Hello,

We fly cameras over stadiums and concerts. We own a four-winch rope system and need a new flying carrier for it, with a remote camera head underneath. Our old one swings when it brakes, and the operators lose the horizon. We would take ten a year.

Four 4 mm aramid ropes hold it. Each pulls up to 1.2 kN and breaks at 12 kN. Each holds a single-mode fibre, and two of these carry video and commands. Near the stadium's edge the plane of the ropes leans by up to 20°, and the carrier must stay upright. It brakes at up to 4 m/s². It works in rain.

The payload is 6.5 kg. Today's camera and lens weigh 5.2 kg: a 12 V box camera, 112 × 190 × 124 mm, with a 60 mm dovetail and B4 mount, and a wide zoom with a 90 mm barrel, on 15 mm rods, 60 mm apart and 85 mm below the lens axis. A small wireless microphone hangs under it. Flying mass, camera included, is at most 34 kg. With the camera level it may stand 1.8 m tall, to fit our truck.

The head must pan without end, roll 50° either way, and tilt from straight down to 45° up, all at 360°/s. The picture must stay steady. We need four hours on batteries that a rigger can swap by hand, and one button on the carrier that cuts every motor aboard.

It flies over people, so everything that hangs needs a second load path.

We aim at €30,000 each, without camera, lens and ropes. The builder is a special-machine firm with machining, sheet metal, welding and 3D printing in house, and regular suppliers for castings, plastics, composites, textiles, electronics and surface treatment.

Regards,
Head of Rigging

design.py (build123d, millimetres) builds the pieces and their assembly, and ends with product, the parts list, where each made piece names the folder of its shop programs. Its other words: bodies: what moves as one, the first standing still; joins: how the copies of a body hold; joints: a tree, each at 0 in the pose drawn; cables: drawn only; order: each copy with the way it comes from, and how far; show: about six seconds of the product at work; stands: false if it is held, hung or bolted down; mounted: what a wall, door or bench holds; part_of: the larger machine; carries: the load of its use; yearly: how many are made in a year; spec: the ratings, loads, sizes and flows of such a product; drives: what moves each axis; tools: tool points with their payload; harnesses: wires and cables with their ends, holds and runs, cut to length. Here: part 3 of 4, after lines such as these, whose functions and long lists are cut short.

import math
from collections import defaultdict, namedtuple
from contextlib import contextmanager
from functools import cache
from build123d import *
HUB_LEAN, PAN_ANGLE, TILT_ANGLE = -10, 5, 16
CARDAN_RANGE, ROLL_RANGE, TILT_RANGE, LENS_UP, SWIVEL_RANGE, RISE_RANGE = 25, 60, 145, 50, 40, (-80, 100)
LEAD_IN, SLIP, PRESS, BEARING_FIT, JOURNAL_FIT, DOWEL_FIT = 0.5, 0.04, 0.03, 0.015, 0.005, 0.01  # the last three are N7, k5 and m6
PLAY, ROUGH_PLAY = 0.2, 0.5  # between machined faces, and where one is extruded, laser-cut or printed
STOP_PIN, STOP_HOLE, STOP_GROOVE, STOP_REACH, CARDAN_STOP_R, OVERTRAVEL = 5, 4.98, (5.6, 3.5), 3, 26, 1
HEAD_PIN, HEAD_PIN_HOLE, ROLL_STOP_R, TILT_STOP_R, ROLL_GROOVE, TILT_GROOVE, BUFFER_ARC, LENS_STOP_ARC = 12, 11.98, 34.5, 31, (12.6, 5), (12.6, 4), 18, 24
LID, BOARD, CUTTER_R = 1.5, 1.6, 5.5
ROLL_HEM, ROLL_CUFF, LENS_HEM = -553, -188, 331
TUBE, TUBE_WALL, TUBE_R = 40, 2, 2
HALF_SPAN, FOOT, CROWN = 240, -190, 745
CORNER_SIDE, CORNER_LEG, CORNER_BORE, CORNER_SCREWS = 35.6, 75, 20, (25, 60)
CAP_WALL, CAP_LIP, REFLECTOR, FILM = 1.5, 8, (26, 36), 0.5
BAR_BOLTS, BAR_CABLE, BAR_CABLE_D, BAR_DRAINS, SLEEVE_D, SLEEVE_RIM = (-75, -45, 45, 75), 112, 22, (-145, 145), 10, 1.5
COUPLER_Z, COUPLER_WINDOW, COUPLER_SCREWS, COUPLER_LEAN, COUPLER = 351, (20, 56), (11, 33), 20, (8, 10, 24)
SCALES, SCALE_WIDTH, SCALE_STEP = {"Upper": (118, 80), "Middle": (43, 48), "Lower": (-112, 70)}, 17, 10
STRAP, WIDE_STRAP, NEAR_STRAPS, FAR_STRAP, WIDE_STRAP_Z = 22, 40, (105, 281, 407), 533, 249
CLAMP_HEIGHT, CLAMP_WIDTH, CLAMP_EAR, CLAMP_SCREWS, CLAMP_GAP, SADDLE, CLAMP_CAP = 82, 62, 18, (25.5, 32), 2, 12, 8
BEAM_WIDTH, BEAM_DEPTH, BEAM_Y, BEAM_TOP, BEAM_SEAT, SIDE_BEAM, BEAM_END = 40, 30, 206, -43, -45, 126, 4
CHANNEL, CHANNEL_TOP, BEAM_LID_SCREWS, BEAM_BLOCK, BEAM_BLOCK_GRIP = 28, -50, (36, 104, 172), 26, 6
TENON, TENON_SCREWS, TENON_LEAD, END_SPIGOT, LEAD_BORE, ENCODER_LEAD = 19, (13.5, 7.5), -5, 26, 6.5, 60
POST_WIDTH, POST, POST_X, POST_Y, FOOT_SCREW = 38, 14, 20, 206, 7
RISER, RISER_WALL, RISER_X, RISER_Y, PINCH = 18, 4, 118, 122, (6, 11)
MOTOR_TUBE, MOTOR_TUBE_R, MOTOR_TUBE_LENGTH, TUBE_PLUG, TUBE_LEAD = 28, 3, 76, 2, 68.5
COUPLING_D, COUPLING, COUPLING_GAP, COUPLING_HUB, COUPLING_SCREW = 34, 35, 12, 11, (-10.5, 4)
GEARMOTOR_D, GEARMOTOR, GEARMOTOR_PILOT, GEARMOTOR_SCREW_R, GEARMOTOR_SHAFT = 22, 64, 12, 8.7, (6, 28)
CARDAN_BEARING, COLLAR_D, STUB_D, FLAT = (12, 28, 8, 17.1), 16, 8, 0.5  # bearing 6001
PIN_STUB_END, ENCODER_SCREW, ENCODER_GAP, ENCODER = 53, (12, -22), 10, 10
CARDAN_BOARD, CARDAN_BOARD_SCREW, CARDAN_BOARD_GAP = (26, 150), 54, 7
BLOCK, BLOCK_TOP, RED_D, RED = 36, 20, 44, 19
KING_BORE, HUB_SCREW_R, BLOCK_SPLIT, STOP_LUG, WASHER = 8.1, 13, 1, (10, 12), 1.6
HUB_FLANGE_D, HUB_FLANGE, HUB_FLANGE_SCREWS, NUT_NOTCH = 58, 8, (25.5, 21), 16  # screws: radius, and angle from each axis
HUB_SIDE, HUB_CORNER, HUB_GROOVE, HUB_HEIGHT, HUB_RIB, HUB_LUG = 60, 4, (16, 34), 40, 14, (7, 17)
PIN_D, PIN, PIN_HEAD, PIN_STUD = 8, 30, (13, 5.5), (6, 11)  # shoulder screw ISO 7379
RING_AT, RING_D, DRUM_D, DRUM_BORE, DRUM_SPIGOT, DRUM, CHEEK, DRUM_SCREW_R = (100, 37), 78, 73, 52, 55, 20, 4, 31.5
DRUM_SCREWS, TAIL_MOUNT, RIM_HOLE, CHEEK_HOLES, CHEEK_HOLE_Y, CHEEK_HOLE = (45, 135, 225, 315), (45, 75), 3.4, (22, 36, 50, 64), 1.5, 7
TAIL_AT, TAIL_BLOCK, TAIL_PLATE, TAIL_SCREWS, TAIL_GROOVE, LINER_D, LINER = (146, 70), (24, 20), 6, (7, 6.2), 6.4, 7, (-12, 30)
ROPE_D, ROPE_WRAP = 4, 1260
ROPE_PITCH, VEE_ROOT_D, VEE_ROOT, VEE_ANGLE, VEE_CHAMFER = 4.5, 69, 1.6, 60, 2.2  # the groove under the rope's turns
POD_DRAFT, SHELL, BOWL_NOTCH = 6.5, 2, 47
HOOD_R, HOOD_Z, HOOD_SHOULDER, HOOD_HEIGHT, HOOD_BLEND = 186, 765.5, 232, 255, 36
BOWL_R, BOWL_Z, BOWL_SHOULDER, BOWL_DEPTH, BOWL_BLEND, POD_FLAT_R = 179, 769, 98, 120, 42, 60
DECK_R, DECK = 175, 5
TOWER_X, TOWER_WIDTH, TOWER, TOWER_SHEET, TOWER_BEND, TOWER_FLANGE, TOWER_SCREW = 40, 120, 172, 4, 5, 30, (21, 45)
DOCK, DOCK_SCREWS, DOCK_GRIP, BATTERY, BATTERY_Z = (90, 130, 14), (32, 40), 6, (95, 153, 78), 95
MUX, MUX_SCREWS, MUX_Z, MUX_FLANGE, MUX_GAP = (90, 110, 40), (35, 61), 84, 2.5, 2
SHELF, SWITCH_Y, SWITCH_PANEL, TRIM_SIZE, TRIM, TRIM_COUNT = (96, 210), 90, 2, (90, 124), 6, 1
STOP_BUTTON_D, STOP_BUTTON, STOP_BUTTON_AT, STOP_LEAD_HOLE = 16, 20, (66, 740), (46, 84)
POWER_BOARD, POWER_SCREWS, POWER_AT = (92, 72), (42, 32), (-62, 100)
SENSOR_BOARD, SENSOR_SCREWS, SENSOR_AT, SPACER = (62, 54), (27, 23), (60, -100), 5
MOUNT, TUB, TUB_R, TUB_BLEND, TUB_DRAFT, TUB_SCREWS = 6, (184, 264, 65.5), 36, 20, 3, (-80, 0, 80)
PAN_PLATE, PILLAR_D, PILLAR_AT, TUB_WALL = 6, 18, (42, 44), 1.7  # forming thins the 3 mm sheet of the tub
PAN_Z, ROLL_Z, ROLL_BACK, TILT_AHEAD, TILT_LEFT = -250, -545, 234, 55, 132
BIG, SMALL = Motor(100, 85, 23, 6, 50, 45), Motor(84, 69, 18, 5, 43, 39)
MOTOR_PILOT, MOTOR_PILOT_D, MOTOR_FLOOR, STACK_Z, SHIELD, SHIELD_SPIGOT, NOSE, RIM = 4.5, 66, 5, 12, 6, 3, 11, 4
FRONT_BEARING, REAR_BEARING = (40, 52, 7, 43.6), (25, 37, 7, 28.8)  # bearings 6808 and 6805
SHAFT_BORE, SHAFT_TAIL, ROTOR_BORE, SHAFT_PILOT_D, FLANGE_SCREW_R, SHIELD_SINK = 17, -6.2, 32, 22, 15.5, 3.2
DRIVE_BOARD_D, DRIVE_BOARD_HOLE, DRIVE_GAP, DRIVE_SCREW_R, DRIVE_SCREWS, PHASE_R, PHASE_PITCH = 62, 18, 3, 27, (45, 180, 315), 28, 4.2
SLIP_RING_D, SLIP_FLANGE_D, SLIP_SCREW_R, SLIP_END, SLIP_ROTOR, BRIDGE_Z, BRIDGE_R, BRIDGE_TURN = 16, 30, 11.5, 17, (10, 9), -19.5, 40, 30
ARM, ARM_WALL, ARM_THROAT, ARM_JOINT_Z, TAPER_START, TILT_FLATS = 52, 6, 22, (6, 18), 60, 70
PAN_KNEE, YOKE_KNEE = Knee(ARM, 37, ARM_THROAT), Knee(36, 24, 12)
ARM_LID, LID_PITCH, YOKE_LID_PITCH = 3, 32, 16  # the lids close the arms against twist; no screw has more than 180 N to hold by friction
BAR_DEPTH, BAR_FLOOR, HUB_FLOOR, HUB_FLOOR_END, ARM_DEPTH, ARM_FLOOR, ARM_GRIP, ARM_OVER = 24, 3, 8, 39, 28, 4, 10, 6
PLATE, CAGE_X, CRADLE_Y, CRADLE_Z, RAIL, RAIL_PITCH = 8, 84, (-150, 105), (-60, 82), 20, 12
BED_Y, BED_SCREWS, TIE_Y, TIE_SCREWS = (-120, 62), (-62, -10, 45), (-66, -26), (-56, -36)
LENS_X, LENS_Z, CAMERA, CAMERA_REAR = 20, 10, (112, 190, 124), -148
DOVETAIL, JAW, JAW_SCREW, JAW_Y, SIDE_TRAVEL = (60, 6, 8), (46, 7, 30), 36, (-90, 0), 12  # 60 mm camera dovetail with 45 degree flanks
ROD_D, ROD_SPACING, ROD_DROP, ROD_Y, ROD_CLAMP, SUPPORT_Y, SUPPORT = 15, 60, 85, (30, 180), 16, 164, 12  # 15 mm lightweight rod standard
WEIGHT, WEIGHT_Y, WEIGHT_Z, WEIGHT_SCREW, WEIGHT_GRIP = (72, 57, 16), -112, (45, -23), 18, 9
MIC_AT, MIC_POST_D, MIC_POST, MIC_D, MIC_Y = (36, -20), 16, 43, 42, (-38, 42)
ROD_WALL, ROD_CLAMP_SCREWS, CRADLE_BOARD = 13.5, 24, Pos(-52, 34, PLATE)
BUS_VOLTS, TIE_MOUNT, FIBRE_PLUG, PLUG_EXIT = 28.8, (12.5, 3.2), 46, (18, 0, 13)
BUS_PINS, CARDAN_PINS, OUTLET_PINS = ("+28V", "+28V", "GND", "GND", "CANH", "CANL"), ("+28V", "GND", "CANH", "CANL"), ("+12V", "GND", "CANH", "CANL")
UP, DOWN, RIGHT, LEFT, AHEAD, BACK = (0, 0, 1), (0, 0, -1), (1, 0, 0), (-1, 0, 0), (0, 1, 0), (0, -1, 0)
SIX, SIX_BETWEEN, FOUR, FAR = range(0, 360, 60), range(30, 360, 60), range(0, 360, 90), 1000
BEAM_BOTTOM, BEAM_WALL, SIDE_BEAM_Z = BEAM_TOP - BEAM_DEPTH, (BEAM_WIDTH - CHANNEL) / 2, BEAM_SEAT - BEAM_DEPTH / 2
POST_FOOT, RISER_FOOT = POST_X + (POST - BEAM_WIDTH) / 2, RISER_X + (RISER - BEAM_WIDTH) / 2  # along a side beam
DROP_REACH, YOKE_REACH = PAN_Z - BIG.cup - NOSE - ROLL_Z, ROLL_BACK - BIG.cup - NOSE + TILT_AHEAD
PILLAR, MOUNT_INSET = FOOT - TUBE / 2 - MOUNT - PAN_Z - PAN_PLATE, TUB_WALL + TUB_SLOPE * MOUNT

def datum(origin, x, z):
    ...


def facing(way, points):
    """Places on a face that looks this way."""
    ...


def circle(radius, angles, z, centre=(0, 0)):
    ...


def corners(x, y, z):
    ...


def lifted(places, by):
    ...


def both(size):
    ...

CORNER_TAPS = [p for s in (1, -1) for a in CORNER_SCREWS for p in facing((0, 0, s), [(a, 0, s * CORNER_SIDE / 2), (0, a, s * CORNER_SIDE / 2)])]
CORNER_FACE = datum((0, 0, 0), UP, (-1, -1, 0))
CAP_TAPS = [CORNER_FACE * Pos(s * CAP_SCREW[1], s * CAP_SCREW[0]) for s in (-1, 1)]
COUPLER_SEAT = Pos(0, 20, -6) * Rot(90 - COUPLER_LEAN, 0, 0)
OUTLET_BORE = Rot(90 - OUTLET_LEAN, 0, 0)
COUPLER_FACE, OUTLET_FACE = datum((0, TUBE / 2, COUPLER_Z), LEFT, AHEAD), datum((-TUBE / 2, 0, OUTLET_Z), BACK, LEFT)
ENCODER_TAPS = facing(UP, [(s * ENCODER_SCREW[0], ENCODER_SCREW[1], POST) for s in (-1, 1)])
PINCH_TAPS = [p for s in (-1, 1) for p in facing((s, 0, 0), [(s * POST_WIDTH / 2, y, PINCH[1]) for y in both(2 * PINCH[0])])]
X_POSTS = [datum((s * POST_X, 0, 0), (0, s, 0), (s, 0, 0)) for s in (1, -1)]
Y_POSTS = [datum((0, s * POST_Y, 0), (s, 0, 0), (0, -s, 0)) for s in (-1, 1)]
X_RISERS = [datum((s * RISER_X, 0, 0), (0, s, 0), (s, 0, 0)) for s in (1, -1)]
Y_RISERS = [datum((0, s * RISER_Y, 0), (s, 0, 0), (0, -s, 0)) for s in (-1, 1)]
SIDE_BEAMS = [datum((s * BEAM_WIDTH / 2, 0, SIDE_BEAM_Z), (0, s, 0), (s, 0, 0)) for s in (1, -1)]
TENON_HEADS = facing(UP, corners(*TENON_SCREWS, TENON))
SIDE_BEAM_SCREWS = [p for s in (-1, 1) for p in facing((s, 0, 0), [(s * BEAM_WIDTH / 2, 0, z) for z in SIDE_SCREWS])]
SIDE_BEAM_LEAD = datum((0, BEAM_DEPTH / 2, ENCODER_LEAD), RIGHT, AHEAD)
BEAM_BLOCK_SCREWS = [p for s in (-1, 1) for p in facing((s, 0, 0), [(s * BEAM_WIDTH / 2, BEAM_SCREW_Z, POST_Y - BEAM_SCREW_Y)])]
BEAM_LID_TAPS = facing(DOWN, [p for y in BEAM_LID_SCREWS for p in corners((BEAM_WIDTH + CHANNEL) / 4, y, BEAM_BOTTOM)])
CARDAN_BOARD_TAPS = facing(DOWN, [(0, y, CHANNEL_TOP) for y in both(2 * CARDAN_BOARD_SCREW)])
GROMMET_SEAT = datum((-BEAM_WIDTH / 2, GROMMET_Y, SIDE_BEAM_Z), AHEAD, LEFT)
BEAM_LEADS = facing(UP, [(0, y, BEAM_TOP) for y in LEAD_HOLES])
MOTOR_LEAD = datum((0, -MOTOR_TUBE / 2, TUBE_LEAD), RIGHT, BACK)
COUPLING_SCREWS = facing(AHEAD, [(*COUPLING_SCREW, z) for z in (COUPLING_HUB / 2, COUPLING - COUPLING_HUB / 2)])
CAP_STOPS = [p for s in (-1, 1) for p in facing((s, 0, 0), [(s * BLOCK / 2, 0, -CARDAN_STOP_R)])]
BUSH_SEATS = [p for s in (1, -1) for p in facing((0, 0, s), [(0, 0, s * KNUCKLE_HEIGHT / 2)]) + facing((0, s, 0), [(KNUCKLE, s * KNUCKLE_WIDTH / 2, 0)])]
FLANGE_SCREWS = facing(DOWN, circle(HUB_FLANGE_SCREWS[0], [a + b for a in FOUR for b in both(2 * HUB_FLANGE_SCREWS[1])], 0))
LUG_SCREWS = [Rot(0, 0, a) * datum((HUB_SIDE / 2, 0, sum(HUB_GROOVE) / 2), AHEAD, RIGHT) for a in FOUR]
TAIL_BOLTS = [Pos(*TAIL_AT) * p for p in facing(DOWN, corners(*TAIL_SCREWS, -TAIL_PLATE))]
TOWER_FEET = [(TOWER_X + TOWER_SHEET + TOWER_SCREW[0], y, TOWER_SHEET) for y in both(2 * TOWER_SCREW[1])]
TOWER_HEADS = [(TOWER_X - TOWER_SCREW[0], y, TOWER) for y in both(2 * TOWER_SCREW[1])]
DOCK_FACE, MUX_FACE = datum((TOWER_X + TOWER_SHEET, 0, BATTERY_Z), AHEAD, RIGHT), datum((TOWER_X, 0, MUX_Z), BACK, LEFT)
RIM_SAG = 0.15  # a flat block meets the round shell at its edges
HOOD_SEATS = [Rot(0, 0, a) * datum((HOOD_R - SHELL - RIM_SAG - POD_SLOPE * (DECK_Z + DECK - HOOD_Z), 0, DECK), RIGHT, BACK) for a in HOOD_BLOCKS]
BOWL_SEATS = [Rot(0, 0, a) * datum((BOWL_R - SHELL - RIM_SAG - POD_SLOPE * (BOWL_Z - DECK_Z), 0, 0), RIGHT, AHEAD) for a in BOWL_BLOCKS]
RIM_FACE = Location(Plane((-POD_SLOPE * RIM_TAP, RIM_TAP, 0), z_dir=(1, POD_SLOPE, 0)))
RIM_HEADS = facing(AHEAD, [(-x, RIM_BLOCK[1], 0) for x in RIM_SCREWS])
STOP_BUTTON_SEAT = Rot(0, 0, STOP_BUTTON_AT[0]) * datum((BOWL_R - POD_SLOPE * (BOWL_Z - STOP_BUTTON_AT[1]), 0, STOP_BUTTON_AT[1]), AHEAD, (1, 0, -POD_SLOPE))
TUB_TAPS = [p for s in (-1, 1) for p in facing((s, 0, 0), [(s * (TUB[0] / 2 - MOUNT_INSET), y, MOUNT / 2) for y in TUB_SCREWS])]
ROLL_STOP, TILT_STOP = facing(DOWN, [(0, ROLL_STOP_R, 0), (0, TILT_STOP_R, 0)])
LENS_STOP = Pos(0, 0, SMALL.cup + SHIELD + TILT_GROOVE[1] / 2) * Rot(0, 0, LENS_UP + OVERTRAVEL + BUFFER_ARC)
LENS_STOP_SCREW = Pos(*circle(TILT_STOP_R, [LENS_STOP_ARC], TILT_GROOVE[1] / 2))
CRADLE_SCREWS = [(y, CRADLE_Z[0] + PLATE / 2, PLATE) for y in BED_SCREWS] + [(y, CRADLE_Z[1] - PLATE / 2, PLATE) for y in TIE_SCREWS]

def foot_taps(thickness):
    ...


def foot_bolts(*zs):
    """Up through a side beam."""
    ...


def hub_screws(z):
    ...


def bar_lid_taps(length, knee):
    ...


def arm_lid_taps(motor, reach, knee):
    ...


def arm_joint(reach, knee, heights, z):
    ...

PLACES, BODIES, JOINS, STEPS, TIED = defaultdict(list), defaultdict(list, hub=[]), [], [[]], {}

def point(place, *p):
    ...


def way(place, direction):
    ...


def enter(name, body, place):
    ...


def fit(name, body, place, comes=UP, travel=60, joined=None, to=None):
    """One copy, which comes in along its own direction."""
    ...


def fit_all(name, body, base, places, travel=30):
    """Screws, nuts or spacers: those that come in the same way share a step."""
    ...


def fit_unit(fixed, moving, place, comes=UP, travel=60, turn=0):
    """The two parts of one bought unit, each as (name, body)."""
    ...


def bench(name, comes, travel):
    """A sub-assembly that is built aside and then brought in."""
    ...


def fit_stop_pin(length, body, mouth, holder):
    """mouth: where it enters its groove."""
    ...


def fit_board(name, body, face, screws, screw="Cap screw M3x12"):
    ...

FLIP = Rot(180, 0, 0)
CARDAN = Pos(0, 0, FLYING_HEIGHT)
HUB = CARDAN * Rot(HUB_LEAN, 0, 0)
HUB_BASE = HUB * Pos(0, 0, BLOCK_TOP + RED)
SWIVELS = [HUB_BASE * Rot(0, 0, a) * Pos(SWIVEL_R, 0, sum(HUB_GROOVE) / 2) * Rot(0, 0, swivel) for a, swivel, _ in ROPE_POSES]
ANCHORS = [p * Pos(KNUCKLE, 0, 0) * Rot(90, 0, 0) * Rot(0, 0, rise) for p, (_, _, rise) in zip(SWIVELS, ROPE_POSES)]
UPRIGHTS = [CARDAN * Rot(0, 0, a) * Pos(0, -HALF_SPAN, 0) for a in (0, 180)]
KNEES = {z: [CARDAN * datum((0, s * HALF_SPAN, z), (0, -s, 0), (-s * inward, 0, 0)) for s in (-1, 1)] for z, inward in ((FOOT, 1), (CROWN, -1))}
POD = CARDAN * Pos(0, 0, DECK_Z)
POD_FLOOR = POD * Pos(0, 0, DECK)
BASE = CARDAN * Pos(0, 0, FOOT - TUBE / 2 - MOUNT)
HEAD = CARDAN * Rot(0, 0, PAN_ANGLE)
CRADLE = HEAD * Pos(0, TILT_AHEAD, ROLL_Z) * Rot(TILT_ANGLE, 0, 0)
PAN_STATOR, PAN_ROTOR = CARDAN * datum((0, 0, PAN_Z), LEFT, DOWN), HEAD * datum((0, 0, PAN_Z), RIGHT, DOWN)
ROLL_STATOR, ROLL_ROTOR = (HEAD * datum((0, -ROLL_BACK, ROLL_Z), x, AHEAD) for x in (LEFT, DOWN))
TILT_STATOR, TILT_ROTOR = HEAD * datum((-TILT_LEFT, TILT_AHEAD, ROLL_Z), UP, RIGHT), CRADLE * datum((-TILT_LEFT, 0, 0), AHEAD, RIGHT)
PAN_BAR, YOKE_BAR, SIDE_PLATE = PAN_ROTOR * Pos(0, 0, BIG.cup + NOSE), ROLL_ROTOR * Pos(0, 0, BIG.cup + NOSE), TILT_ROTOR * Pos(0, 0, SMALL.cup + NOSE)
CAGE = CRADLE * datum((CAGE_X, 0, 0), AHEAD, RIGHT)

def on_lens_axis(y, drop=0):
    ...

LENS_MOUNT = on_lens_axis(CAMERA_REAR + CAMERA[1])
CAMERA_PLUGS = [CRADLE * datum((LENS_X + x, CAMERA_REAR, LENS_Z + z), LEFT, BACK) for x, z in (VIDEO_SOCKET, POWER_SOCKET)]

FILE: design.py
def fit_cardan_drive(name, riser, body, turn, comes, travel):
    """Riser, gearmotor and its square tube."""
    place = CARDAN * riser
    face = place * Pos(0, 0, RISER_WALL)
    with bench(name, way(place, comes), travel):
        fit("Riser", "cross", place)
        _, output = fit_unit(("Gearmotor", "cross"), ("Gearmotor shaft", body), face, turn=turn)
        fit_all("Cap screw M2.5x8", "cross", place, facing(DOWN, circle(GEARMOTOR_SCREW_R, SIX, 0)))
        tube = fit("Motor tube", "cross", face, travel=80)
        fit_all("Button screw M4x6", "cross", place, lifted(PINCH_TAPS, 6 - (POST_WIDTH - MOTOR_TUBE) / 2))
        fit("Lead grommet", "cross", face * MOTOR_LEAD, travel=10, joined="press", to=tube)
        fit("Tube plug", "cross", face * Pos(0, 0, MOTOR_TUBE_LENGTH), joined="glue", to=tube)
    return output


def fit_trunnion(post, shaft, body, turn, stub_end, encoder):
    """Post, bearing, locknut, encoder and coupling on one journal."""
    place = CARDAN * post
    housing = fit("Bearing post", "cross", place, travel=80)
    outer, inner = fit_unit(("Cardan bearing outer", "cross"), ("Cardan bearing inner", body), place * Pos(0, 0, POST - CARDAN_BEARING[2]), travel=80)
    JOINS.extend([[outer, housing, "glue"], [inner, shaft, "press"]])  # removable retaining compound
    fit("Locknut M12", body, place * Pos(0, 0, POST))
    if encoder:
        fit_all("Spacer 3x10", "cross", place, ENCODER_TAPS)
        _, collet = fit_unit(("Encoder", "cross"), ("Encoder hub", body), place * Pos(0, 0, POST + ENCODER_GAP))
        JOINS.append([collet, shaft, "clamp"])
        fit_all("Cap screw M3x25", "cross", place, lifted(ENCODER_TAPS, ENCODER_GAP + ENCODER))
    coupling = place * Pos(0, 0, stub_end) * Rot(0, 0, turn)
    copy = fit("Coupling", body, coupling, joined="clamp", to=shaft)
    fit_all("Cap screw M4x14", body, coupling, COUPLING_SCREWS[:1])
    return copy, coupling


def close_trunnion(output, body, coupling, place):
    fit_all("Cap screw M4x14", body, place, COUPLING_SCREWS[1:])
    JOINS.append([coupling, output, "clamp"])


def fit_cross():
    """The long beam with its end blocks, and a side beam on a tenon at each side."""
    beam = fit("Long beam", "cross", CARDAN)
    JOINS.extend([seal, beam, "press"] for seal in fit_all("Lead seal", "cross", CARDAN, BEAM_LEADS))
    fit("Grommet", "cross", CARDAN * GROMMET_SEAT, joined="press", to=beam)
    for post in Y_POSTS:
        fit("Beam block", "cross", CARDAN * post, BACK)
        fit_all("Button screw M4x16", "cross", CARDAN * post, BEAM_BLOCK_SCREWS)
    for side, turn in zip(SIDE_BEAMS, (0, 180)):  # the left one is turned over, and drains through its lead hole
        place = CARDAN * side
        fit("Beam tenon", "cross", place)
        fit_all("Cap screw M4x25", "cross", place, TENON_HEADS)
        fit("Side beam", "cross", place * Rot(0, 0, turn))
        fit_all("Button screw M4x10", "cross", place, SIDE_BEAM_SCREWS)
        end = fit("Beam end", "cross", place)
        fit("Lead grommet", "cross", place * Pos(0, 0, SIDE_BEAM + BEAM_END), travel=10, joined="press", to=end)
    fit("Lead grommet", "cross", CARDAN * SIDE_BEAMS[0] * SIDE_BEAM_LEAD, travel=10, joined="press", to="Side beam-1")

def fit_cardan():
    fit_cross()
    for side, riser, post in zip(("near", "far"), Y_RISERS, Y_POSTS):
        output = fit_cardan_drive(f"{side} drive", riser, "frame", 0, AHEAD, 40)
        fit_all("Cap screw M5x14", "cross", CARDAN * riser, lifted(foot_taps(RISER), BEAM_SEAT - CHANNEL_TOP))
        saddle_place = CARDAN * post * Pos(0, 0, POST_Y - HALF_SPAN)
        with bench(f"{side} pivot", way(post, DOWN), 90):
            saddle = fit("Clamp saddle", "frame", saddle_place)
            pin = fit("Pivot pin", "frame", CARDAN * post, joined="press", to=saddle)
            fit_stop_pin(16, "frame", CARDAN * post * Pos(0, -CARDAN_STOP_R), saddle)
            fit_all("Set screw M5x12", "frame", saddle_place, facing(RIGHT, [(CARDAN_BEARING[0] / 2 - FLAT + 12, 0, (TUBE + SADDLE) / 2)]))
            coupling = fit_trunnion(post, pin, "frame", 0, POST_Y - RISER_Y - COUPLING_GAP - COUPLING, side == "far")
        fit_all("Cap screw M5x20", "cross", CARDAN * post, lifted(foot_taps(POST), BEAM_SEAT - CHANNEL_TOP + BEAM_BLOCK_GRIP))
        close_trunnion(output, "frame", *coupling)
    turns = [90 + HUB_LEAN, 90 - HUB_LEAN]
    with bench("centre", UP, 70):
        centre = fit("Centre block", "hub", HUB)
        fit("Dowel 4x30", "hub", HUB * Pos(HUB_SCREW_R, 0, BLOCK_TOP - 6), joined="press", to=centre)
        fit("Red collar", "hub", HUB * Pos(0, 0, BLOCK_TOP))
        with bench("rope hub", way(HUB, UP), 30):
            fit("Hub", "hub", HUB_BASE)
            fit("Hub cap", "hub", HUB_BASE)
            fit_all("Button screw M6x16", "hub", HUB_BASE, LUG_SCREWS)
            for k, swivel in enumerate(SWIVELS, 1):
                with bench(f"bushed knuckle {k}", way(swivel, RIGHT), 60):
                    knuckle = fit("Knuckle", f"knuckle {k}", swivel)
                    JOINS.extend([bush, knuckle, "press"] for bush in fit_all("Pivot bush", f"knuckle {k}", swivel, BUSH_SEATS))
                fit_pin("hub", swivel * Pos(0, 0, HUB_HEIGHT - sum(HUB_GROOVE) / 2))
                fit("Locknut M6", "hub", swivel * Pos(0, 0, HUB_FLANGE - sum(HUB_GROOVE) / 2) * FLIP, travel=10)
            fit("Hub flange", "hub", HUB_BASE, DOWN)
            fit_all("Cap screw M3x14", "hub", HUB_BASE, FLANGE_SCREWS)
        shaft = fit("Cardan shaft", "hub", HUB * datum((0, 0, 0), UP, RIGHT), LEFT)
        with bench("stop cap", way(HUB, DOWN), 30):
            cap = fit("Centre cap", "hub", HUB, joined="clamp", to=shaft)
            for mouth in lifted(CAP_STOPS, POST_X - BLOCK / 2):
                fit_stop_pin(14, "hub", HUB * mouth, cap)
        fit("King bolt", "hub", HUB * Pos(0, 0, -BLOCK / 2) * FLIP, travel=120)
        fit("Washer M8", "hub", HUB_BASE * Pos(0, 0, HUB_HEIGHT))
        fit("Locknut M8", "hub", HUB_BASE * Pos(0, 0, HUB_HEIGHT + WASHER))
        fit_all("Cap screw M6x65", "hub", HUB, facing(DOWN, hub_screws(-BLOCK / 2)), 70)
        couplings = [fit_trunnion(post, shaft, "hub", turn, RISER_X - POST_X - COUPLING_GAP - COUPLING, post is X_POSTS[0]) for post, turn in zip(X_POSTS, turns)]
    for side, beam, riser, coupling, turn in zip(("right", "left"), SIDE_BEAMS, X_RISERS, couplings, turns):
        fit_all("Cap screw M5x40", "cross", CARDAN * beam, foot_bolts(POST_FOOT), 50)
        output = fit_cardan_drive(f"{side} drive", riser, "hub", turn, UP, 60)
        fit_all("Cap screw M5x40", "cross", CARDAN * beam, foot_bolts(RISER_FOOT), 50)
        close_trunnion(output, "hub", *coupling)
    fit_all("Spacer 3x7", "cross", CARDAN, CARDAN_BOARD_TAPS)
    fit("Cardan board", "cross", CARDAN * Pos(0, 0, CHANNEL_TOP - CARDAN_BOARD_GAP) * FLIP)
    fit_all("Cap screw M3x14", "cross", CARDAN, lifted(CARDAN_BOARD_TAPS, CARDAN_BOARD_GAP + BOARD))


def fit_pin(body, face):
    fit("Washer M8", body, face, travel=10)
    fit("Hinge pin", body, face * Pos(0, 0, WASHER), travel=PIN + PIN_STUD[1])


def fit_anchor(k, place):
    body, face, back = f"anchor {k}", place * Pos(0, 0, DRUM / 2 + CHEEK), place * Pos(0, 0, -DRUM / 2 - CHEEK)
    with bench(f"rope anchor {k}", way(place, RIGHT), 40):
        fit("Anchor drum", body, place * Pos(*RING_AT))
        fit("Anchor cheek", body, back, DOWN)
        fit_all("Button screw M3x10", body, back, facing(DOWN, circle(DRUM_SCREW_R, DRUM_SCREWS[1:], 0, RING_AT)))
        fit("Anchor cheek", body, place * Pos(0, 0, DRUM / 2))
        fit_all("Button screw M3x10", body, face, circle(DRUM_SCREW_R, DRUM_SCREWS, 0, RING_AT))
        fit("Tail clamp", body, back, DOWN)
        fit_all("Cap screw M3x18", body, back, facing(DOWN, circle(DRUM_SCREW_R, TAIL_MOUNT, -TAIL_PLATE, RING_AT)))
        fit("Rope liner", body, back * Pos(*TAIL_AT) * datum((LINER[0], 0, 0), UP, RIGHT), RIGHT, joined="clamp", to=f"Tail cap-{k}")
        fit("Tail cap", body, back)
        fit_all("Cap screw M3x18", body, back, TAIL_BOLTS)
        fit_all("Locknut M3", body, back, [p * FLIP for p in lifted(TAIL_BOLTS, -2 * TAIL_PLATE)], 10)
    fit_pin(body, face)
    fit("Washer M8", body, back * FLIP, travel=14)  # it reaches past the pin's shoulder, so the nut draws the cheeks onto the bushes' flanges
    fit("Washer M6", body, back * FLIP * Pos(0, 0, WASHER), travel=12)
    fit("Locknut M6", body, back * FLIP * Pos(0, 0, 2 * WASHER), travel=10)


def fit_frame():
    for place, post, outlet in zip(UPRIGHTS, Y_POSTS, ("Cable outlet", "Slot plug")):
        upright = fit("Upright", "frame", place, BACK)
        cap_place = CARDAN * post * Pos(0, 0, POST_Y - HALF_SPAN) * FLIP
        fit("Clamp cap", "frame", cap_place, joined="clamp", to=upright)
        fit_all("Button screw M5x40", "frame", cap_place, corners(*CLAMP_SCREWS, TUBE / 2 + CLAMP_CAP), 50)
        holder = fit("Coupler holder", "frame", place * COUPLER_FACE)
        fit_all("Cap screw M2x4", "frame", place * COUPLER_FACE, corners(*COUPLER_SCREWS, 2))
        coupler = fit("Fibre coupler", "frame", place * COUPLER_FACE * COUPLER_SEAT, joined="glue", to=holder)
        fit("Fibre plug", "frame", place * COUPLER_FACE * COUPLER_SEAT, travel=90, joined="press", to=coupler)  # it latches
        fit(outlet, "frame", place * OUTLET_FACE, joined="glue", to=upright)
    for name, (z, _) in SCALES.items():
        fit(f"{name} scale", "frame", UPRIGHTS[0] * datum((0, -TUBE / 2, z), RIGHT, BACK), joined="glue", to="Upright-1")
    for name, k, z in [*(("Strap", 0, z) for z in NEAR_STRAPS), ("Strap", 1, FAR_STRAP), ("Wide strap", 0, WIDE_STRAP_Z)]:
        strap = enter(name, "frame", UPRIGHTS[k] * Pos(0, 0, z))
        STEPS[-1].append({"put": [strap], "in_place": "wound"})
        JOINS.append([strap, f"Upright-{k + 1}", "tie"])
    for name, z, inward, wired in (("bottom bar", FOOT, 1, (1,)), ("top bar", CROWN, -1, (-1, 1))):
        with bench(name, (0, 0, -inward), 100):
            bar = fit("Crossbar", "frame", CARDAN * Pos(0, 0, z) * Rot(90 * inward, 0, 0))
            grommets = fit_all("Bar grommet", "frame", CARDAN, facing((0, 0, -inward), [(0, s * BAR_CABLE, z - inward * TUBE / 2) for s in wired]))
            JOINS.extend([grommet, bar, "press"] for grommet in grommets)
            for knee in KNEES[z]:
                fit("Corner block", "frame", knee, LEFT, 100)
        for knee in KNEES[z]:
            fit_all("Button screw M5x10", "frame", knee, lifted(CORNER_TAPS, (TUBE - CORNER_SIDE) / 2))


def bolt_to_bar(z, inward, plate):
    seats = facing((0, 0, inward), [(0, y, z + inward * TUBE / 2) for y in BAR_BOLTS])
    fit_all("Crush sleeve", "frame", CARDAN, seats, 45)
    fit_all("Button screw M6x55", "frame", CARDAN, lifted(seats, SLEEVE_RIM), 60)
    fit_all("Locknut M6", "frame", CARDAN, [p * FLIP for p in lifted(seats, -TUBE - plate)])


def fit_pod():
    deck = fit("Deck", "frame", POD)
    fit("Grommet", "frame", POD_FLOOR * Pos(*STOP_LEAD_HOLE), joined="press", to=deck)
    bolt_to_bar(CROWN, -1, DECK)
    for place in HOOD_SEATS + BOWL_SEATS:
        fit("Rim block", "frame", POD * place, AHEAD)
        fit_all("Cap screw M4x25", "frame", POD * place, RIM_HEADS)
    fit_board("Power board", "frame", POD_FLOOR * Pos(*POWER_AT), POWER_SCREWS, "Cap screw M3x10")  # two of them stand over the crossbar
    fit_board("Sensor board", "frame", POD_FLOOR * Pos(*SENSOR_AT), SENSOR_SCREWS)
    towers = [POD_FLOOR * Rot(0, 0, a) for a in (0, 180)]
    for tower in towers:
        fit("Dock plate", "frame", tower)
        fit_all("Cap screw M4x10", "frame", tower, TOWER_FEET)
        if tower is towers[0]:
            fit_all("Spacer 3x2", "frame", tower * MUX_FACE, corners(*MUX_SCREWS, 0))  # room for the tips of the dock's screws
            fit("Multiplexer", "frame", tower * MUX_FACE * Pos(0, 0, MUX_GAP))
            fit_all("Button screw M3x8", "frame", tower * MUX_FACE, corners(*MUX_SCREWS, MUX_GAP + MUX_FLANGE))
        fit("Battery dock", "frame", tower * DOCK_FACE)
        fit_all("Cap screw M4x10", "frame", tower * DOCK_FACE, corners(*DOCK_SCREWS, DOCK_GRIP))
    shelf = POD_FLOOR * Pos(0, 0, TOWER)
    plate = fit("Shelf", "frame", shelf)
    fit_all("Countersunk screw M4x10", "frame", shelf, corners(*TOWER_HEADS[1][:2], DECK))
    fit("Main switch", "frame", shelf * Pos(0, SWITCH_Y, DECK), joined="snap", to=plate)
    for k in range(TRIM_COUNT):
        fit("Trim weight", "frame", shelf * Pos(0, 0, DECK + k * TRIM))
    fit("Washer M8", "frame", shelf * Pos(0, 0, DECK + TRIM_COUNT * TRIM))
    fit("Trim bolt", "frame", shelf * Pos(0, 0, DECK + TRIM_COUNT * TRIM + WASHER))
    fit("Locknut M8", "frame", shelf * FLIP, travel=15)
    for k, tower in enumerate(towers, 1):
        fit("Battery", "frame", tower * DOCK_FACE, AHEAD, 100, "snap", f"Battery dock-{k}")


def fit_buffers(name, body, groove, ahead, back, shield):
    """One at each end of the range; the second is turned over."""
    for side, comes, travel in ((groove, UP, ahead), (groove * FLIP, DOWN, back)):
        fit(name, body, side * Rot(0, 0, travel + OVERTRAVEL), comes, 20, "press", shield)


def fit_cartridge(name, m, size, stator, rotor, fixed, moving, grip):
    """A direct-drive joint, built on the bench and bolted on by its back."""
    with bench(f"{name} motor", way(stator, UP), 70):
        housing = fit(f"{size} housing", fixed, stator)
        rear = fit_unit(("Rear bearing outer", fixed), ("Rear bearing inner", moving), rotor * Pos(0, 0, MOTOR_FLOOR - REAR_BEARING[2]))
        fit(f"{size} stator", fixed, stator, joined="glue", to=housing)
        with bench(f"{name} rotor", way(stator, UP), 70):
            shaft = fit(f"{size} shaft", moving, rotor)
            fit(f"{size} rotor", moving, rotor * Pos(0, 0, STACK_Z), DOWN, joined="glue", to=shaft)
            fit("Wave spring", moving, rotor * Pos(0, 0, MOTOR_FLOOR), DOWN)
            front = fit_unit(("Front bearing outer", fixed), ("Front bearing inner", moving), rotor * Pos(0, 0, m.cup - SHIELD_SPIGOT))
            fit("Dowel 3x10", moving, rotor * Pos(*circle(FLANGE_SCREW_R, (30,), m.cup + NOSE - 5)), joined="press", to=shaft)
        shield = fit(f"{size} shield", fixed, stator)
        JOINS.extend([[rear[0], housing, "press"], [front[1], shaft, "press"]])
        JOINS.extend([[rear[1], shaft, "glue"], [front[0], shield, "glue"]])  # removable retaining compound, which sets while the wave spring preloads the pair
        fit_all("Cap screw M3x10", fixed, stator, circle(m.od / 2 - RIM, SIX_BETWEEN, m.cup + SHIELD - SHIELD_SINK))
        if name == "roll":
            fit_buffers("Roll buffer", fixed, stator * Pos(0, 0, m.cup + SHIELD - ROLL_GROOVE[1] / 2), ROLL_RANGE, ROLL_RANGE, shield)
        if name == "tilt":
            fit("Lens stop", fixed, stator * LENS_STOP)
            fit_all("Countersunk screw M4x10", fixed, stator * LENS_STOP, [LENS_STOP_SCREW])
            fit_buffers("Tilt buffer", fixed, stator * Pos(0, 0, m.cup + SHIELD + TILT_GROOVE[1] / 2), LENS_UP, TILT_RANGE, shield)
        fit("Encoder magnet", moving, rotor * Pos(0, 0, SHAFT_TAIL), DOWN, joined="glue", to=shaft)
        posts = facing(DOWN, circle(DRIVE_SCREW_R, DRIVE_SCREWS, -MOTOR_PILOT))
        fit_all("Spacer 2.5x3", fixed, stator, posts)
        fit("Drive board", fixed, stator * Pos(0, 0, -MOTOR_PILOT - DRIVE_GAP) * FLIP)
        fit_all("Cap screw M2.5x10", fixed, stator, lifted(posts, DRIVE_GAP + BOARD))
    fit_all("Cap screw M3x12" if grip == PAN_PLATE else "Cap screw M3x16", fixed, stator, facing(DOWN, circle(m.od / 2 - RIM, SIX, -grip)))


def fit_with_stop(name, body, place, stop, floor):
    """floor: how far the groove's floor lies from this piece."""
    with bench(name.lower(), way(place, UP), 60):
        holder = fit(name, body, place)
        fit("Stop pin 12x16", body, place * stop * Pos(0, 0, floor - ROUGH_PLAY - 16), travel=20, joined="press", to=holder)
    return holder


def fit_limb(holder, arm_name, body, bar, arm, reach, knee):
    fit_all("Cap screw M4x16", body, bar, circle(FLANGE_SCREW_R, SIX, HUB_FLOOR))
    JOINS.extend([dowel, holder, "press"] for dowel in fit_all("Dowel 3x10", body, arm, arm_joint(reach, knee, [BAR_DEPTH / 2], 5)))
    fit(arm_name, body, arm, DOWN)
    fit_all("Cap screw M5x20", body, arm, arm_joint(reach, knee, ARM_JOINT_Z, -ARM_GRIP), 50)


def close_limb(bar_name, arm_name, body, bar, length, arm, m, reach, knee):
    fit(f"{bar_name} lid", body, bar * Pos(0, 0, BAR_DEPTH), travel=20)
    fit_all("Button screw M3x8", body, bar, lifted(bar_lid_taps(length, knee), ARM_LID), 15)
    fit(f"{arm_name} lid", body, arm * Pos(0, 0, -ARM_DEPTH - ARM_LID), DOWN)
    fit_all("Button screw M3x8", body, arm, lifted(arm_lid_taps(m, reach, knee), ARM_LID))


def fit_head():
    fit("Mount plate", "frame", BASE, DOWN)
    bolt_to_bar(FOOT, 1, MOUNT)
    with bench("head base", DOWN, 80):
        plate = BASE * Pos(0, 0, -PILLAR - PAN_PLATE)
        fit("Pan plate", "frame", plate)
        fit_all("Pillar", "frame", plate, corners(*PILLAR_AT, PAN_PLATE))
        fit_all("Button screw M6x16", "frame", plate, facing(DOWN, corners(*PILLAR_AT, 0)))
        fit_cartridge("pan", BIG, "Big", PAN_STATOR, PAN_ROTOR, "frame", "pan arm", PAN_PLATE)
        bridge = PAN_STATOR * Rot(0, 0, BRIDGE_TURN)
        with bench("slip ring unit", way(bridge, DOWN), 50):
            fit("Slip ring bridge", "frame", bridge)
            _, rotor = fit_unit(("Slip ring", "frame"), ("Slip ring rotor", "pan arm"), bridge, DOWN)
            fit_all("Tapping screw", "frame", bridge, facing(DOWN, circle(SLIP_SCREW_R, (0, 180), BRIDGE_Z - 2)))
            bush = fit("Drive bush", "pan arm", PAN_ROTOR * Pos(0, 0, SLIP_END + 1), joined="press", to=rotor)
        JOINS.append([bush, "Big shaft-1", "press"])
        fit_all("Cap screw M3x18", "frame", bridge, facing(DOWN, circle(BRIDGE_R, (0, 180), BRIDGE_Z)))
    fit_all("Button screw M6x16", "frame", BASE, corners(*PILLAR_AT, MOUNT))
    fit("Head tub", "frame", BASE, DOWN, 100)
    fit_all("Button screw M3x8", "frame", BASE, lifted(TUB_TAPS, MOUNT_INSET + SLIP))
    fit_limb(fit("Pan bar", "pan arm", PAN_BAR), "Drop arm", "pan arm", PAN_BAR, ROLL_STATOR, DROP_REACH, PAN_KNEE)
    fit_cartridge("roll", BIG, "Big", ROLL_STATOR, ROLL_ROTOR, "pan arm", "yoke", ARM_GRIP)
    fit_limb(fit_with_stop("Yoke bar", "yoke", YOKE_BAR, ROLL_STOP, NOSE - SHIELD + ROLL_GROOVE[1]), "Yoke arm", "yoke", YOKE_BAR, TILT_STATOR, YOKE_REACH, YOKE_KNEE)
    fit_cartridge("tilt", SMALL, "Small", TILT_STATOR, TILT_ROTOR, "yoke", "cradle", ARM_GRIP)
    fit_with_stop("Side plate", "cradle", SIDE_PLATE, TILT_STOP, NOSE - SHIELD)
    fit_all("Cap screw M4x16", "cradle", SIDE_PLATE, circle(FLANGE_SCREW_R, SIX, PLATE))
    fit_board("Sensor board", "cradle", SIDE_PLATE * CRADLE_BOARD, SENSOR_SCREWS)
    fit_weight(SIDE_PLATE * Pos(WEIGHT_Y, WEIGHT_Z[1], PLATE))
    close_limb("Pan bar", "Drop arm", "pan arm", PAN_BAR, ROLL_BACK, ROLL_STATOR, BIG, DROP_REACH, PAN_KNEE)
    close_limb("Yoke bar", "Yoke arm", "yoke", YOKE_BAR, TILT_LEFT, TILT_STATOR, SMALL, YOKE_REACH, YOKE_KNEE)


def fit_payload():
    bed = CRADLE * Pos(0, 0, CRADLE_Z[0])
    with bench("camera", way(CRADLE, RIGHT), 200):
        fit("Camera bed", "cradle", bed)
        clamp, support = on_lens_axis(BED_Y[1] - ROD_CLAMP, ROD_DROP), on_lens_axis(SUPPORT_Y, ROD_DROP)
        fit("Rod clamp", "cradle", clamp, BACK)
        fit_all("Cap screw M4x16", "cradle", bed, [(LENS_X + x, BED_Y[1] - ROD_CLAMP / 2, PLATE) for x in both(ROD_CLAMP_SCREWS)])  # their heads are the dovetail's end catch
        fit_all("Rod", "cradle", on_lens_axis(ROD_Y[0], ROD_DROP), [(x, 0, 0) for x in both(ROD_SPACING)], 60)
        fit("Lens support", "cradle", support)
        for place, thickness in ((clamp, ROD_CLAMP), (support, SUPPORT)):
            fit_all("Set screw M4x6", "cradle", place, facing(BACK, [(x, -ROD_WALL, thickness / 2) for x in both(ROD_SPACING)]))
        with bench("camera and lens", way(CRADLE, UP), 60):
            camera = fit("Camera", "cradle", on_lens_axis(CAMERA_REAR))
            fit("Lens", "cradle", LENS_MOUNT, joined="clamp", to=camera)
        for jaw in (bed * datum((LENS_X, y, PLATE), (s, 0, 0), (0, -s, 0)) for y in JAW_Y for s in (-1, 1)):
            fit("Dovetail jaw", "cradle", jaw, RIGHT)
            fit_all("Cap screw M4x14", "cradle", jaw, facing(BACK, [(JAW_SCREW, -PLATE, 0)]))
    fit("Top tie", "cradle", CRADLE * Pos(0, 0, CRADLE_Z[1] - PLATE), RIGHT)
    fit_all("Button screw M4x16", "cradle", SIDE_PLATE, facing(DOWN, [(y, z, 0) for y, z, _ in CRADLE_SCREWS]), 20)
    fit("Cage plate", "cradle", CAGE)
    fit_all("Button screw M4x16", "cradle", CAGE, CRADLE_SCREWS)
    for z in WEIGHT_Z:
        fit_weight(CAGE * Pos(WEIGHT_Y, z, PLATE))
    fit("Video plug", "cradle", CAMERA_PLUGS[0], travel=12, joined="clamp", to=camera)
    fit("Angle plug", "cradle", CAMERA_PLUGS[1], travel=12, joined="snap", to=camera)
    fit("Microphone post", "cradle", bed * Pos(*MIC_AT, -MIC_POST / 2), DOWN)


def fit_weight(place):
    fit("Counterweight", "cradle", place)
    fit_all("Cap screw M5x16", "cradle", place, [(y, 0, WEIGHT_GRIP) for y in both(2 * WEIGHT_SCREW)])


def fit_cover(body, place, carrier, *seams):
    """A cover is sewn beforehand and goes on with its zip open; a hook-and-loop pad keeps it in place."""
    for name, comes, neighbour in seams:
        fit(name, body, place, comes, 20, "sew", f"{neighbour}-{len(PLACES[neighbour])}" if neighbour else carrier)


def fit_pad(body, place, carrier, kind="Cover pad"):
    return fit(kind, body, place, travel=15, joined="glue", to=carrier)


def fit_covers():
    for z, knees in KNEES.items():
        for knee in knees:
            cap = fit("Corner cap", "frame", knee, way(CORNER_FACE, UP))
            fit_all("Black screw M3x6", "frame", knee, lifted(CAP_TAPS, CAP_WALL))
            if z == FOOT:
                fit("Reflector", "frame", knee * CORNER_FACE * Pos(0, 0, CAP_WALL), joined="glue", to=cap)
    fit("Beam lid", "cross", CARDAN * Pos(0, 0, BEAM_BOTTOM - LID), DOWN, 30)
    fit_all("Button screw M3x6", "cross", CARDAN, lifted(BEAM_LID_TAPS, LID), 15)
    with bench("bowl and button", DOWN, 100):
        fit("Bowl", "frame", CARDAN * Pos(0, 0, BOWL_Z) * FLIP)
        fit("Stop button", "frame", CARDAN * STOP_BUTTON_SEAT)
        fit("Stop button nut", "frame", CARDAN * STOP_BUTTON_SEAT * Pos(0, 0, -SHELL - 2 * RIM_SAG) * FLIP)
    fit_all("Button screw M4x10", "frame", POD, lifted([p * RIM_FACE for p in BOWL_SEATS], SHELL + RIM_SAG))
    fit("Hood", "frame", CARDAN * Pos(0, 0, HOOD_Z), travel=260)
    fit_all("Thumb screw", "frame", POD, lifted([p * RIM_FACE for p in HOOD_SEATS], SHELL + RIM_SAG))
    for turn in (Rot(0, 0, 0), Rot(0, 0, 180)):
        fit_cover("frame", CARDAN * turn, fit_pad("frame", BASE * turn * datum((15, -85, -TUB[2]), AHEAD, DOWN), "Head tub-1"),
                  ("Base floor", DOWN, None), ("Base wall", RIGHT, "Base floor"), ("Base roof", UP, "Base wall"), ("Base zip", DOWN, "Base floor"))
    JOINS.append(["Base roof-1", "Base roof-2", "sew"])
    arm_pad = datum((0, 135, -ARM_DEPTH - ARM_LID), AHEAD, DOWN)
    fit_cover("pan arm", HEAD, fit_pad("pan arm", ROLL_STATOR * arm_pad, "Drop arm lid-1"), ("Drop sleeve", BACK, None), ("Drop crown", UP, "Drop sleeve"), ("Pan sleeve", DOWN, "Drop sleeve"),
              ("Pan nose", AHEAD, "Pan sleeve"), ("Roll hood", UP, "Drop sleeve"), ("Roll apron", BACK, "Roll hood"), ("Pan zip", DOWN, "Pan sleeve"), ("Drop zip", AHEAD, "Drop sleeve"))
    fit_cover("yoke", HEAD * Pos(0, 0, ROLL_Z), fit_pad("yoke", TILT_STATOR * arm_pad, "Yoke arm lid-1"),
              ("Yoke sleeve", LEFT, None), ("Yoke back", BACK, "Yoke sleeve"), ("Yoke nose", AHEAD, "Yoke sleeve"), ("Yoke gusset", RIGHT, "Yoke sleeve"), ("Yoke zip", RIGHT, "Yoke gusset"))
    fit_cover("cradle", CRADLE, fit_pad("cradle", CRADLE * Pos(LENS_X, sum(TIE_Y) / 2 - 15, CRADLE_Z[1]), "Top tie-1", "Cover cushion"), ("Camera wrap", UP, None), ("Camera side", RIGHT, "Camera wrap"),
              ("Lens collar", AHEAD, "Camera wrap"), ("Lens sleeve", AHEAD, "Lens collar"), ("Rear flap", BACK, "Camera wrap"), ("Camera zip", LEFT, "Camera wrap"))
    fit("Microphone", "cradle", MICROPHONE, BACK)


MICROPHONE = CRADLE * datum((*MIC_AT, CRADLE_Z[0] - MIC_POST - MIC_D / 2 - 1), LEFT, AHEAD)
fit_cardan()
for number, anchor in enumerate(ANCHORS, 1):
    fit_anchor(number, anchor)
fit_frame()
fit_pod()
fit_head()
fit_payload()
fit_covers()


# ---- Ropes. Each carries an optical fibre; its slack tail leaves the anchor unloaded.

ROPE, ROPE_LENGTHS, ROPE_MARKS = "#d5d7d8 plastic", (1000, 1900, 1900, 1400), ((1, 325, 40, 7), (4, 375, 40, 7), (2, 1000, 20, 14), (2, 1300, 20, 12))  # anchor, start, length, diameter
TAIL_IN, TAIL_OUT = ((TAIL_AT[0] + x, TAIL_AT[1], -DRUM / 2 - CHEEK) for x in LINER)
SPARE_END = [(TAIL_AT[0] + x, TAIL_AT[1] - TAIL_SCREWS[1], -28) for x in (24, -12)]
FIBRE_PLUGS = [place * COUPLER_FACE * COUPLER_SEAT for place in UPRIGHTS]


def on(body, place, *points):
    return [[body, point(place, *p)] for p in points]


def leaving(body, place, at, direction):
    return [[body, point(place, *at), way(place, direction)]]


def cord(d, finish, *stretches):
    return {"d": d, "finish": finish, "through": [p for stretch in stretches for p in stretch]}


def on_rope(k, *distances, above=0):
    return on(f"anchor {k}", ANCHORS[k - 1], *[(x, above, 0) for x in distances])


def rope(k):
    angles, lane = range(-90, -91 - ROPE_WRAP, -30), ROPE_PITCH * ROPE_WRAP / 360 / 2
    wraps = [circle(RING_AT[1] + 0.1, [a], lane * (1 - 2 * i / (len(angles) - 1)), RING_AT)[0] for i, a in enumerate(angles)]
    return cord(ROPE_D, ROPE, on("hub", ANCHORS[k - 1], (ROPE_LENGTHS[k - 1], 0, 0)), on(f"anchor {k}", ANCHORS[k - 1], *[(x, 0, lane * (x < 200)) for x in (600, 300, 160, 125)], *wraps, (RING_AT[0] + 18, TAIL_AT[1] + 4, -lane)),
                leaving(f"anchor {k}", ANCHORS[k - 1], TAIL_IN, RIGHT), leaving(f"anchor {k}", ANCHORS[k - 1], TAIL_OUT, RIGHT))


def tail(k, *stretches):
    return cord(3, ROPE, leaving(f"anchor {k}", ANCHORS[k - 1], TAIL_OUT, RIGHT), *stretches)


def bare_fibre(plug, *points):
    return cord(2, "#d9b84a plastic", on("frame", CARDAN, *points), leaving("frame", plug, (0, 0, FIBRE_PLUG), DOWN))


def bond_sling():
    """The safety bond is steel wire rope, 3 mm and 5 kN. Its sheathed end is choked twice round the near upright, so that it carries the frame past hub, king bolt, cardan and clamps."""
    side, corner = TUBE / 2 + 3.2, TUBE / 2 - 2
    turn = [Rot(0, 0, a) * Pos(-side, y) for a in FOUR for y in (corner, 0, -corner)]
    wraps = [(p.position.X, p.position.Y, BOND_Z - k / 3) for k, p in enumerate(2 * turn)]
    return cord(4, "black rubber", on("frame", UPRIGHTS[0], *wraps[:-2]), on("frame", CARDAN, (4, -208, 98), (-4, -190, 82), (2, -165, 80), BOND_FORK))


def bond_leg(k, *points):
    """A slack leg of the safety bond; its swaged eye passes through both cheeks of a rope anchor."""
    eye = [(CHEEK_HOLES[-1], CHEEK_HOLE_Y - below, z) for below, z in ((0, 28), (0, 14), (0, -14), (6, -19), (12.5, -14), (12.5, 14), (3, 26))]
    return cord(3, "stainless steel", on("frame", CARDAN, BOND_FORK), on("hub", CARDAN, *points), on(f"anchor {k}", ANCHORS[k - 1], *eye))


NEAR_FIBRE_END, FAR_FIBRE_END, BOND_Z, BOND_FORK = (0, -195, 235), (10, 205, 225), 115, (22, -130, 82)

FLAP_BINDING = ((-90, -169, 87), (-30, -172, 89), (30, -179, 89), (70, -178, 90), (105, -171, 91), (122, -182, 91), (133, -173, 78), (133, -174, 60), (133, -175, 20), (133, -176, -20), (134, -177, -52))  # along the top and the right edge
ROPES = [
    *[rope(k) for k in (1, 2, 3, 4)],
    *[cord(d, "black rubber", on_rope(k, start, start + length)) for k, start, length, d in ROPE_MARKS],
    tail(1, on("anchor 1", CARDAN, (210, -75, 208)), on_rope(1, 325, 365, above=3),
         on("anchor 1", CARDAN, (375, -135, 275), (445, -140, 285), (520, -120, 250), (565, -80, 185), (510, -30, 145), (400, 0, 190), (275, 0, 215), (205, -25, 228)), leaving("anchor 1", ANCHORS[0], SPARE_END[0], LEFT)),
    cord(10, "black rubber", on("anchor 1", ANCHORS[0], *SPARE_END)),  # this fibre is a spare: its capped end is taped beside the clamp
    tail(2, on("anchor 2", CARDAN, (112, 205, 155), (135, 220, 110), (185, 235, 80), (205, 245, 105)),
         on("frame", CARDAN, (175, 250, 180), (110, 250, 260), (50, 250, 330), (25, 245, 400), (24, 245, 470), (24, 245, FAR_STRAP), (28, 240, 595))),
    tail(3, on("anchor 3", CARDAN, (-160, 170, 172), (-150, 195, 140), (-105, 185, 125)), on("frame", CARDAN, (-40, 180, 105), (20, 190, 95), (35, 205, 135), FAR_FIBRE_END)),
    tail(4, on("anchor 4", CARDAN, (-148, -165, 192), (-195, -230, 205)), on_rope(4, 375, 415, above=3),
         on("anchor 4", CARDAN, (-310, -385, 305), (-355, -400, 385), (-315, -390, 485), (-240, -360, 550)),
         on("frame", CARDAN, (-145, -330, 565), (-50, -295, 525), (-12, -272, 450), (-20, -265, NEAR_STRAPS[-1]), (-75, -235, 340), (-105, -215, 270), (-90, -200, 225), (-45, -195, 205), NEAR_FIBRE_END)),
    bare_fibre(FIBRE_PLUGS[0], NEAR_FIBRE_END, (2, -196, 280)),
    bare_fibre(FIBRE_PLUGS[1], FAR_FIBRE_END, (-5, 200, 272)),
    cord(7, "#c9ae6e fabric", on("frame", CARDAN, FAR_FIBRE_END, (6, 204, 250), (16, 204, 266))),  # the aramid core's knotted end
    bond_sling(),
    bond_leg(1, (50, -112, 96), (70, -90, 105)),
    bond_leg(2, (46, -88, 72), (74, -30, 67), (88, 40, 73)),
    cord(5, "black plastic", on("cradle", CRADLE, *FLAP_BINDING)),
    cord(2.5, "#8a9088 fabric", on("pan arm", CARDAN, (-14, -277, ROLL_HEM), (-26, -274, -564), (-60, -266, -559), (-90, -258, -564), (-65, -254, -571), (-36, -256, -570))),  # the drop sleeve's drawcord
    cord(5, "#1d2224 fabric", on("pan arm", ROLL_STATOR, *circle(BIG.od / 2 + 2.6, range(0, 361, 20), BIG.cup + SHIELD / 2))),  # its elastic cuff
    cord(2, "#4a504e fabric", on("frame", CARDAN, (1, -159, -230), (0, -161, -238), (-2, -160, -256))),  # the base zip's pull
]


# ---- Wiring

BUS_COLOURS = {"+28V": "red", "+12V": "orange", "GND": "black", "CANH": "yellow", "CANL": "green"}


def socket(board, ref, **more):
    return {"board": board, "ref": ref, **more}


def end_on(copy, by, place, at, out, row=RIGHT, **more):
    return {"on": copy, "by": by, "at": point(place, *at), "out": way(place, out), "row": way(place, row), **more}


def by_way_of(place, *points):
    return [point(place, *p) for p in points]


def breakout(place, at, along=UP, **more):
    return {"at": point(place, *at), "along": way(place, along), **more}


def tied(*names, rise=2.2):
    return {name: breakout(TIED[name][1], (0, 0, TIE_MOUNT[1] + rise), RIGHT, tie=TIED[name][0]) for name in names}


def bus(start, end, amps, pins=BUS_PINS, gauge=24):
    """Supply wires, and the CAN pair."""
    return [[net, f"{start}.{k}", f"{end}.{k}", f"AWG{26 if 'CAN' in net else gauge} silicone {BUS_COLOURS[net]}", 0.05 if "CAN" in net else amps / pins.count(net)] for k, net in enumerate(pins, 1)]


def coax(start, end, d):
    return {"kind": "75 ohm micro coax", "d": d, "from": start, "to": end}


def video_joint(place, at, out, body, **more):
    """One half of an inline pair, which lies beside a motor."""
    return {"by": "MCX 75 ohm", "at": point(place, *at), "out": way(place, out), "body": body, **more}


def slip_ring_leads(copy, place, z, out):
    return end_on(copy, "lead", place, (0, 0, z), out, pins={str(k): point(place, *p) for k, p in enumerate(circle(2.1, SIX, z), 1)})


def harness(name, after, ends, runs, holds=None, wires=(), cables=()):
    return {"name": name, "after": after, "ends": ends, "holds": holds or {}, "runs": runs, "wires": list(wires), "cables": list(cables)}


def round_corner(side, z, inward, x=0):
    """From a crossbar through a corner block into the upright."""
    return by_way_of(CARDAN, *[(x, side * (HALF_SPAN - along), z + inward * up) for along, up in ((70, -5), (30, -4), (5, 5), (-4, 30), (-5, 80), (-5, 165))])


def battery_lead(k, x, nets, run, holds=None):
    return harness(f"Battery lead {k}", "Main switch-1", {"dock": end_on(f"Battery dock-{k}", "lead", POD_FLOOR, (x, DOCK[0] / 2, 60), AHEAD, UP, pitch=3), "power": socket("Power board-1", f"J{k}", keyed="either battery in either socket")},
                   [{"via": ["dock", *run, "power"], "cover": "twisted"}], holds,
                   [[nets[0], "dock.1", "power.2", "AWG14 silicone red", 10], [nets[1], "dock.2", "power.1", "AWG14 silicone black", 10]])


def fibre_pigtail(k, side):
    into_bar = by_way_of(POD_FLOOR, (16, side * 112, 100), (9, side * 112, 50), (5, side * 108, 5), (5, side * 135, -29))
    return harness(f"Fibre pigtail {k}", "Main switch-1",
                   {"mux": end_on("Multiplexer-1", "LC", POD_FLOOR, (MUX[2] / 2, side * MUX[0] / 2, 120), (0, side, 0)), "coupler": end_on(f"Fibre coupler-{k}", "lead", FIBRE_PLUGS[k - 1], (0, 0, -COUPLER[2] / 2), DOWN)},
                   [["mux", 670, *into_bar, *round_corner(side, CROWN, -1, 4), "coupler"]], cables=[{"kind": "single-mode fibre", "d": 2, "from": "mux", "to": "coupler"}])


def through_seal(start, seal, before, behind):
    """A lead that enters the long beam from above wears a glued shrink sleeve, which its seal grips."""
    hold = {"seal": breakout(CARDAN * BEAM_LEADS[seal - 1], (0, 0, (CHANNEL_TOP - BEAM_TOP) / 2), DOWN, by=f"Lead seal-{seal}")}
    return {"via": [start, *before, "seal", *behind, "board"], "cover": "shrink"}, hold


def through_tenon(beam, *before):
    """A lead that enters the long beam from a side beam is sleeved against chafing."""
    return {"via": [*before, *by_way_of(CARDAN * beam, (0, TENON_LEAD, TENON + 10), (0, TENON_LEAD, -BEAM_WALL)), "board"], "cover": "shrink"}


def gearmotor_lead(k, riser, ref, run, holds):
    place, lead, under = CARDAN * riser, RISER_WALL + TUBE_LEAD, -MOTOR_TUBE / 2
    return harness(f"Gearmotor lead {k}", "Cardan board-1", {"motor": end_on(f"Gearmotor-{k}", "lead", place, (0, -2, RISER_WALL + GEARMOTOR), UP, pitch=1.3), "board": socket("Cardan board-1", ref, fitted_in_place=True, keyed="numbered sleeve")},
                   [["motor", 45, *by_way_of(place, (0, under + 5, lead), (0, under - 2, lead), (0, under - 6, lead - 7)), "tape"], run],
                   {"tape": breakout(place, (0, under - 1.6, 48), DOWN, by="tape", on=f"Motor tube-{k}"), **holds},
                   [[f"M{ref[1]}{pole}", f"motor.{pin}", f"board.{pin}", "AWG26 silicone black", 0.9] for pin, pole in ((1, "A"), (2, "B"))])


def encoder_lead(k, post, ref, net, run, holds):
    return harness(f"Encoder lead {k}", "Cardan board-1",
                   {"encoder": end_on(f"Encoder-{k}", "lead", CARDAN * post, (0, -24, POST + ENCODER_GAP + ENCODER), UP, pitch=1.3), "board": socket("Cardan board-1", ref, fitted_in_place=True)},
                   [run], holds, [[name, f"encoder.{pin}", f"board.{pin}", f"AWG26 silicone {colour}", 0.02] for pin, name, colour in ((1, "+3V3", "brown"), (2, "GND", "black"), (3, net, "grey"))])


def phase_leads(k, stator, m, place, length):
    return harness(f"Phase leads {k}", f"Drive board-{k}",
                   {"stator": end_on(stator, "lead", place, (PHASE_R, 0, STACK_Z - m.heads), DOWN, BACK, pitch=PHASE_PITCH), "board": socket(f"Drive board-{k}", "J3", out=way(place, UP))},
                   [["stator", length, "board"]], wires=[[net, f"stator.{pin}", f"board.{pin}", f"AWG24 PTFE {colour}", 1.6] for pin, net, colour in ((1, "U", "red"), (2, "V", "white"), (3, "W", "black"))])


def through_limb(bar, length, arm, reach):
    """Out of a bar's end, and round into its arm."""
    return by_way_of(bar, (0, length - 15, 9)) + by_way_of(arm, (0, reach - 11, -4), (0, reach - 26, -17))


def out_of_shaft(bar):
    return by_way_of(bar, (0, 0, -20), (0, 0, 2), (0, 14, 17))


OUTLET = UPRIGHTS[0] * OUTLET_FACE * OUTLET_BORE
FROM_BUS_OUT, PAST_BOARD = ((-21, -19, -16), (-21, -7, -20), (-8, -1, -21)), ((8, 52, -18), (4, 28, -24), (0, 7, -21))
ARM_JOINT, BASE_JOINT = (12, 118, -10), (20, 24, -28)
HARNESSES = [
    battery_lead(1, 51, ("BATTERY", "MIDDLE"), [150, *by_way_of(POD_FLOOR, (50, 100, 42), (28, 140, 10)), "battery", 150, *by_way_of(POD_FLOOR, (-48, 144, 24), (-76, 130, 58), (-96, 115, 57))], tied("battery", rise=3.8)),
    battery_lead(2, -51, ("MIDDLE", "GND"), [105, *by_way_of(POD_FLOOR, (-60, 74, 64), (-92, 87, 60))]),
    harness("Switch lead", "Main switch-1", {"switch": end_on("Main switch-1", "spade 4.8", POD_FLOOR, (0, SWITCH_Y, TOWER + DECK - 14), DOWN, pitch=7), "power": socket("Power board-1", "J3", keyed="red housing")},
            [{"via": ["switch", 90, *by_way_of(POD_FLOOR, (-16, 72, 120)), "tower", 80, *by_way_of(POD_FLOOR, (-44, 68, 55)), "power"], "cover": "twisted"}],
            tied("tower"), [["STANDBY", "power.1", "switch.1", "AWG20 silicone red", 0.6], ["POD", "power.2", "switch.2", "AWG20 silicone red", 0.6]]),
    harness("Stop lead", "Sensor board-1", {"power": socket("Power board-1", "J7"), "button": end_on("Stop button-1", "spade 2.8", CARDAN * STOP_BUTTON_SEAT, (0, 0, -STOP_BUTTON - 3), DOWN, pitch=7, fitted_in_place=True)},
            [{"via": ["power", 80, *by_way_of(POD_FLOOR, (-22, 131, 30), (4, 134, 12)), "stop", 145, *by_way_of(POD_FLOOR, (38, 102, 14), (*STOP_LEAD_HOLE, 6), (*STOP_LEAD_HOLE, -12), (46, 98, -34)), "button"], "cover": "twisted"}],
            tied("stop", rise=1.6), [["POD", "power.1", "button.1", "AWG24 silicone red", 0.05], ["RUN", "power.2", "button.2", "AWG24 silicone violet", 0.05]]),
    harness("Pod bus", "Sensor board-1", {"power": socket("Power board-1", "J6", keyed="blue housing"), "sensor": socket("Sensor board-1", "J1")},
            [{"via": ["power", 80, *by_way_of(POD_FLOOR, (-30, 74, 30), (-18, 58, 10)), "bus far", 72, "bus near", 90, *by_way_of(POD_FLOOR, (-15, -78, 8), (5, -92, 10)), "sensor"], "cover": "twisted"}],
            tied("bus far", "bus near"), [["POD>+28V" if net == "+28V" else net, *rest] for net, *rest in bus("power", "sensor", 0.5)]),
    harness("Multiplexer lead", "Main switch-1", {"sensor": socket("Sensor board-1", "J2"), "mux": end_on("Multiplexer-1", "JST XH 4", POD_FLOOR, (MUX[2] / 2, -MUX[0] / 2, 50), BACK)},
            [{"via": ["sensor", 95, *by_way_of(POD_FLOOR, (16, -108, 20), (18, -85, 46)), "mux"], "cover": "twisted"}], wires=bus("sensor", "mux", 0.9, OUTLET_PINS)),
    fibre_pigtail(1, -1),
    fibre_pigtail(2, 1),
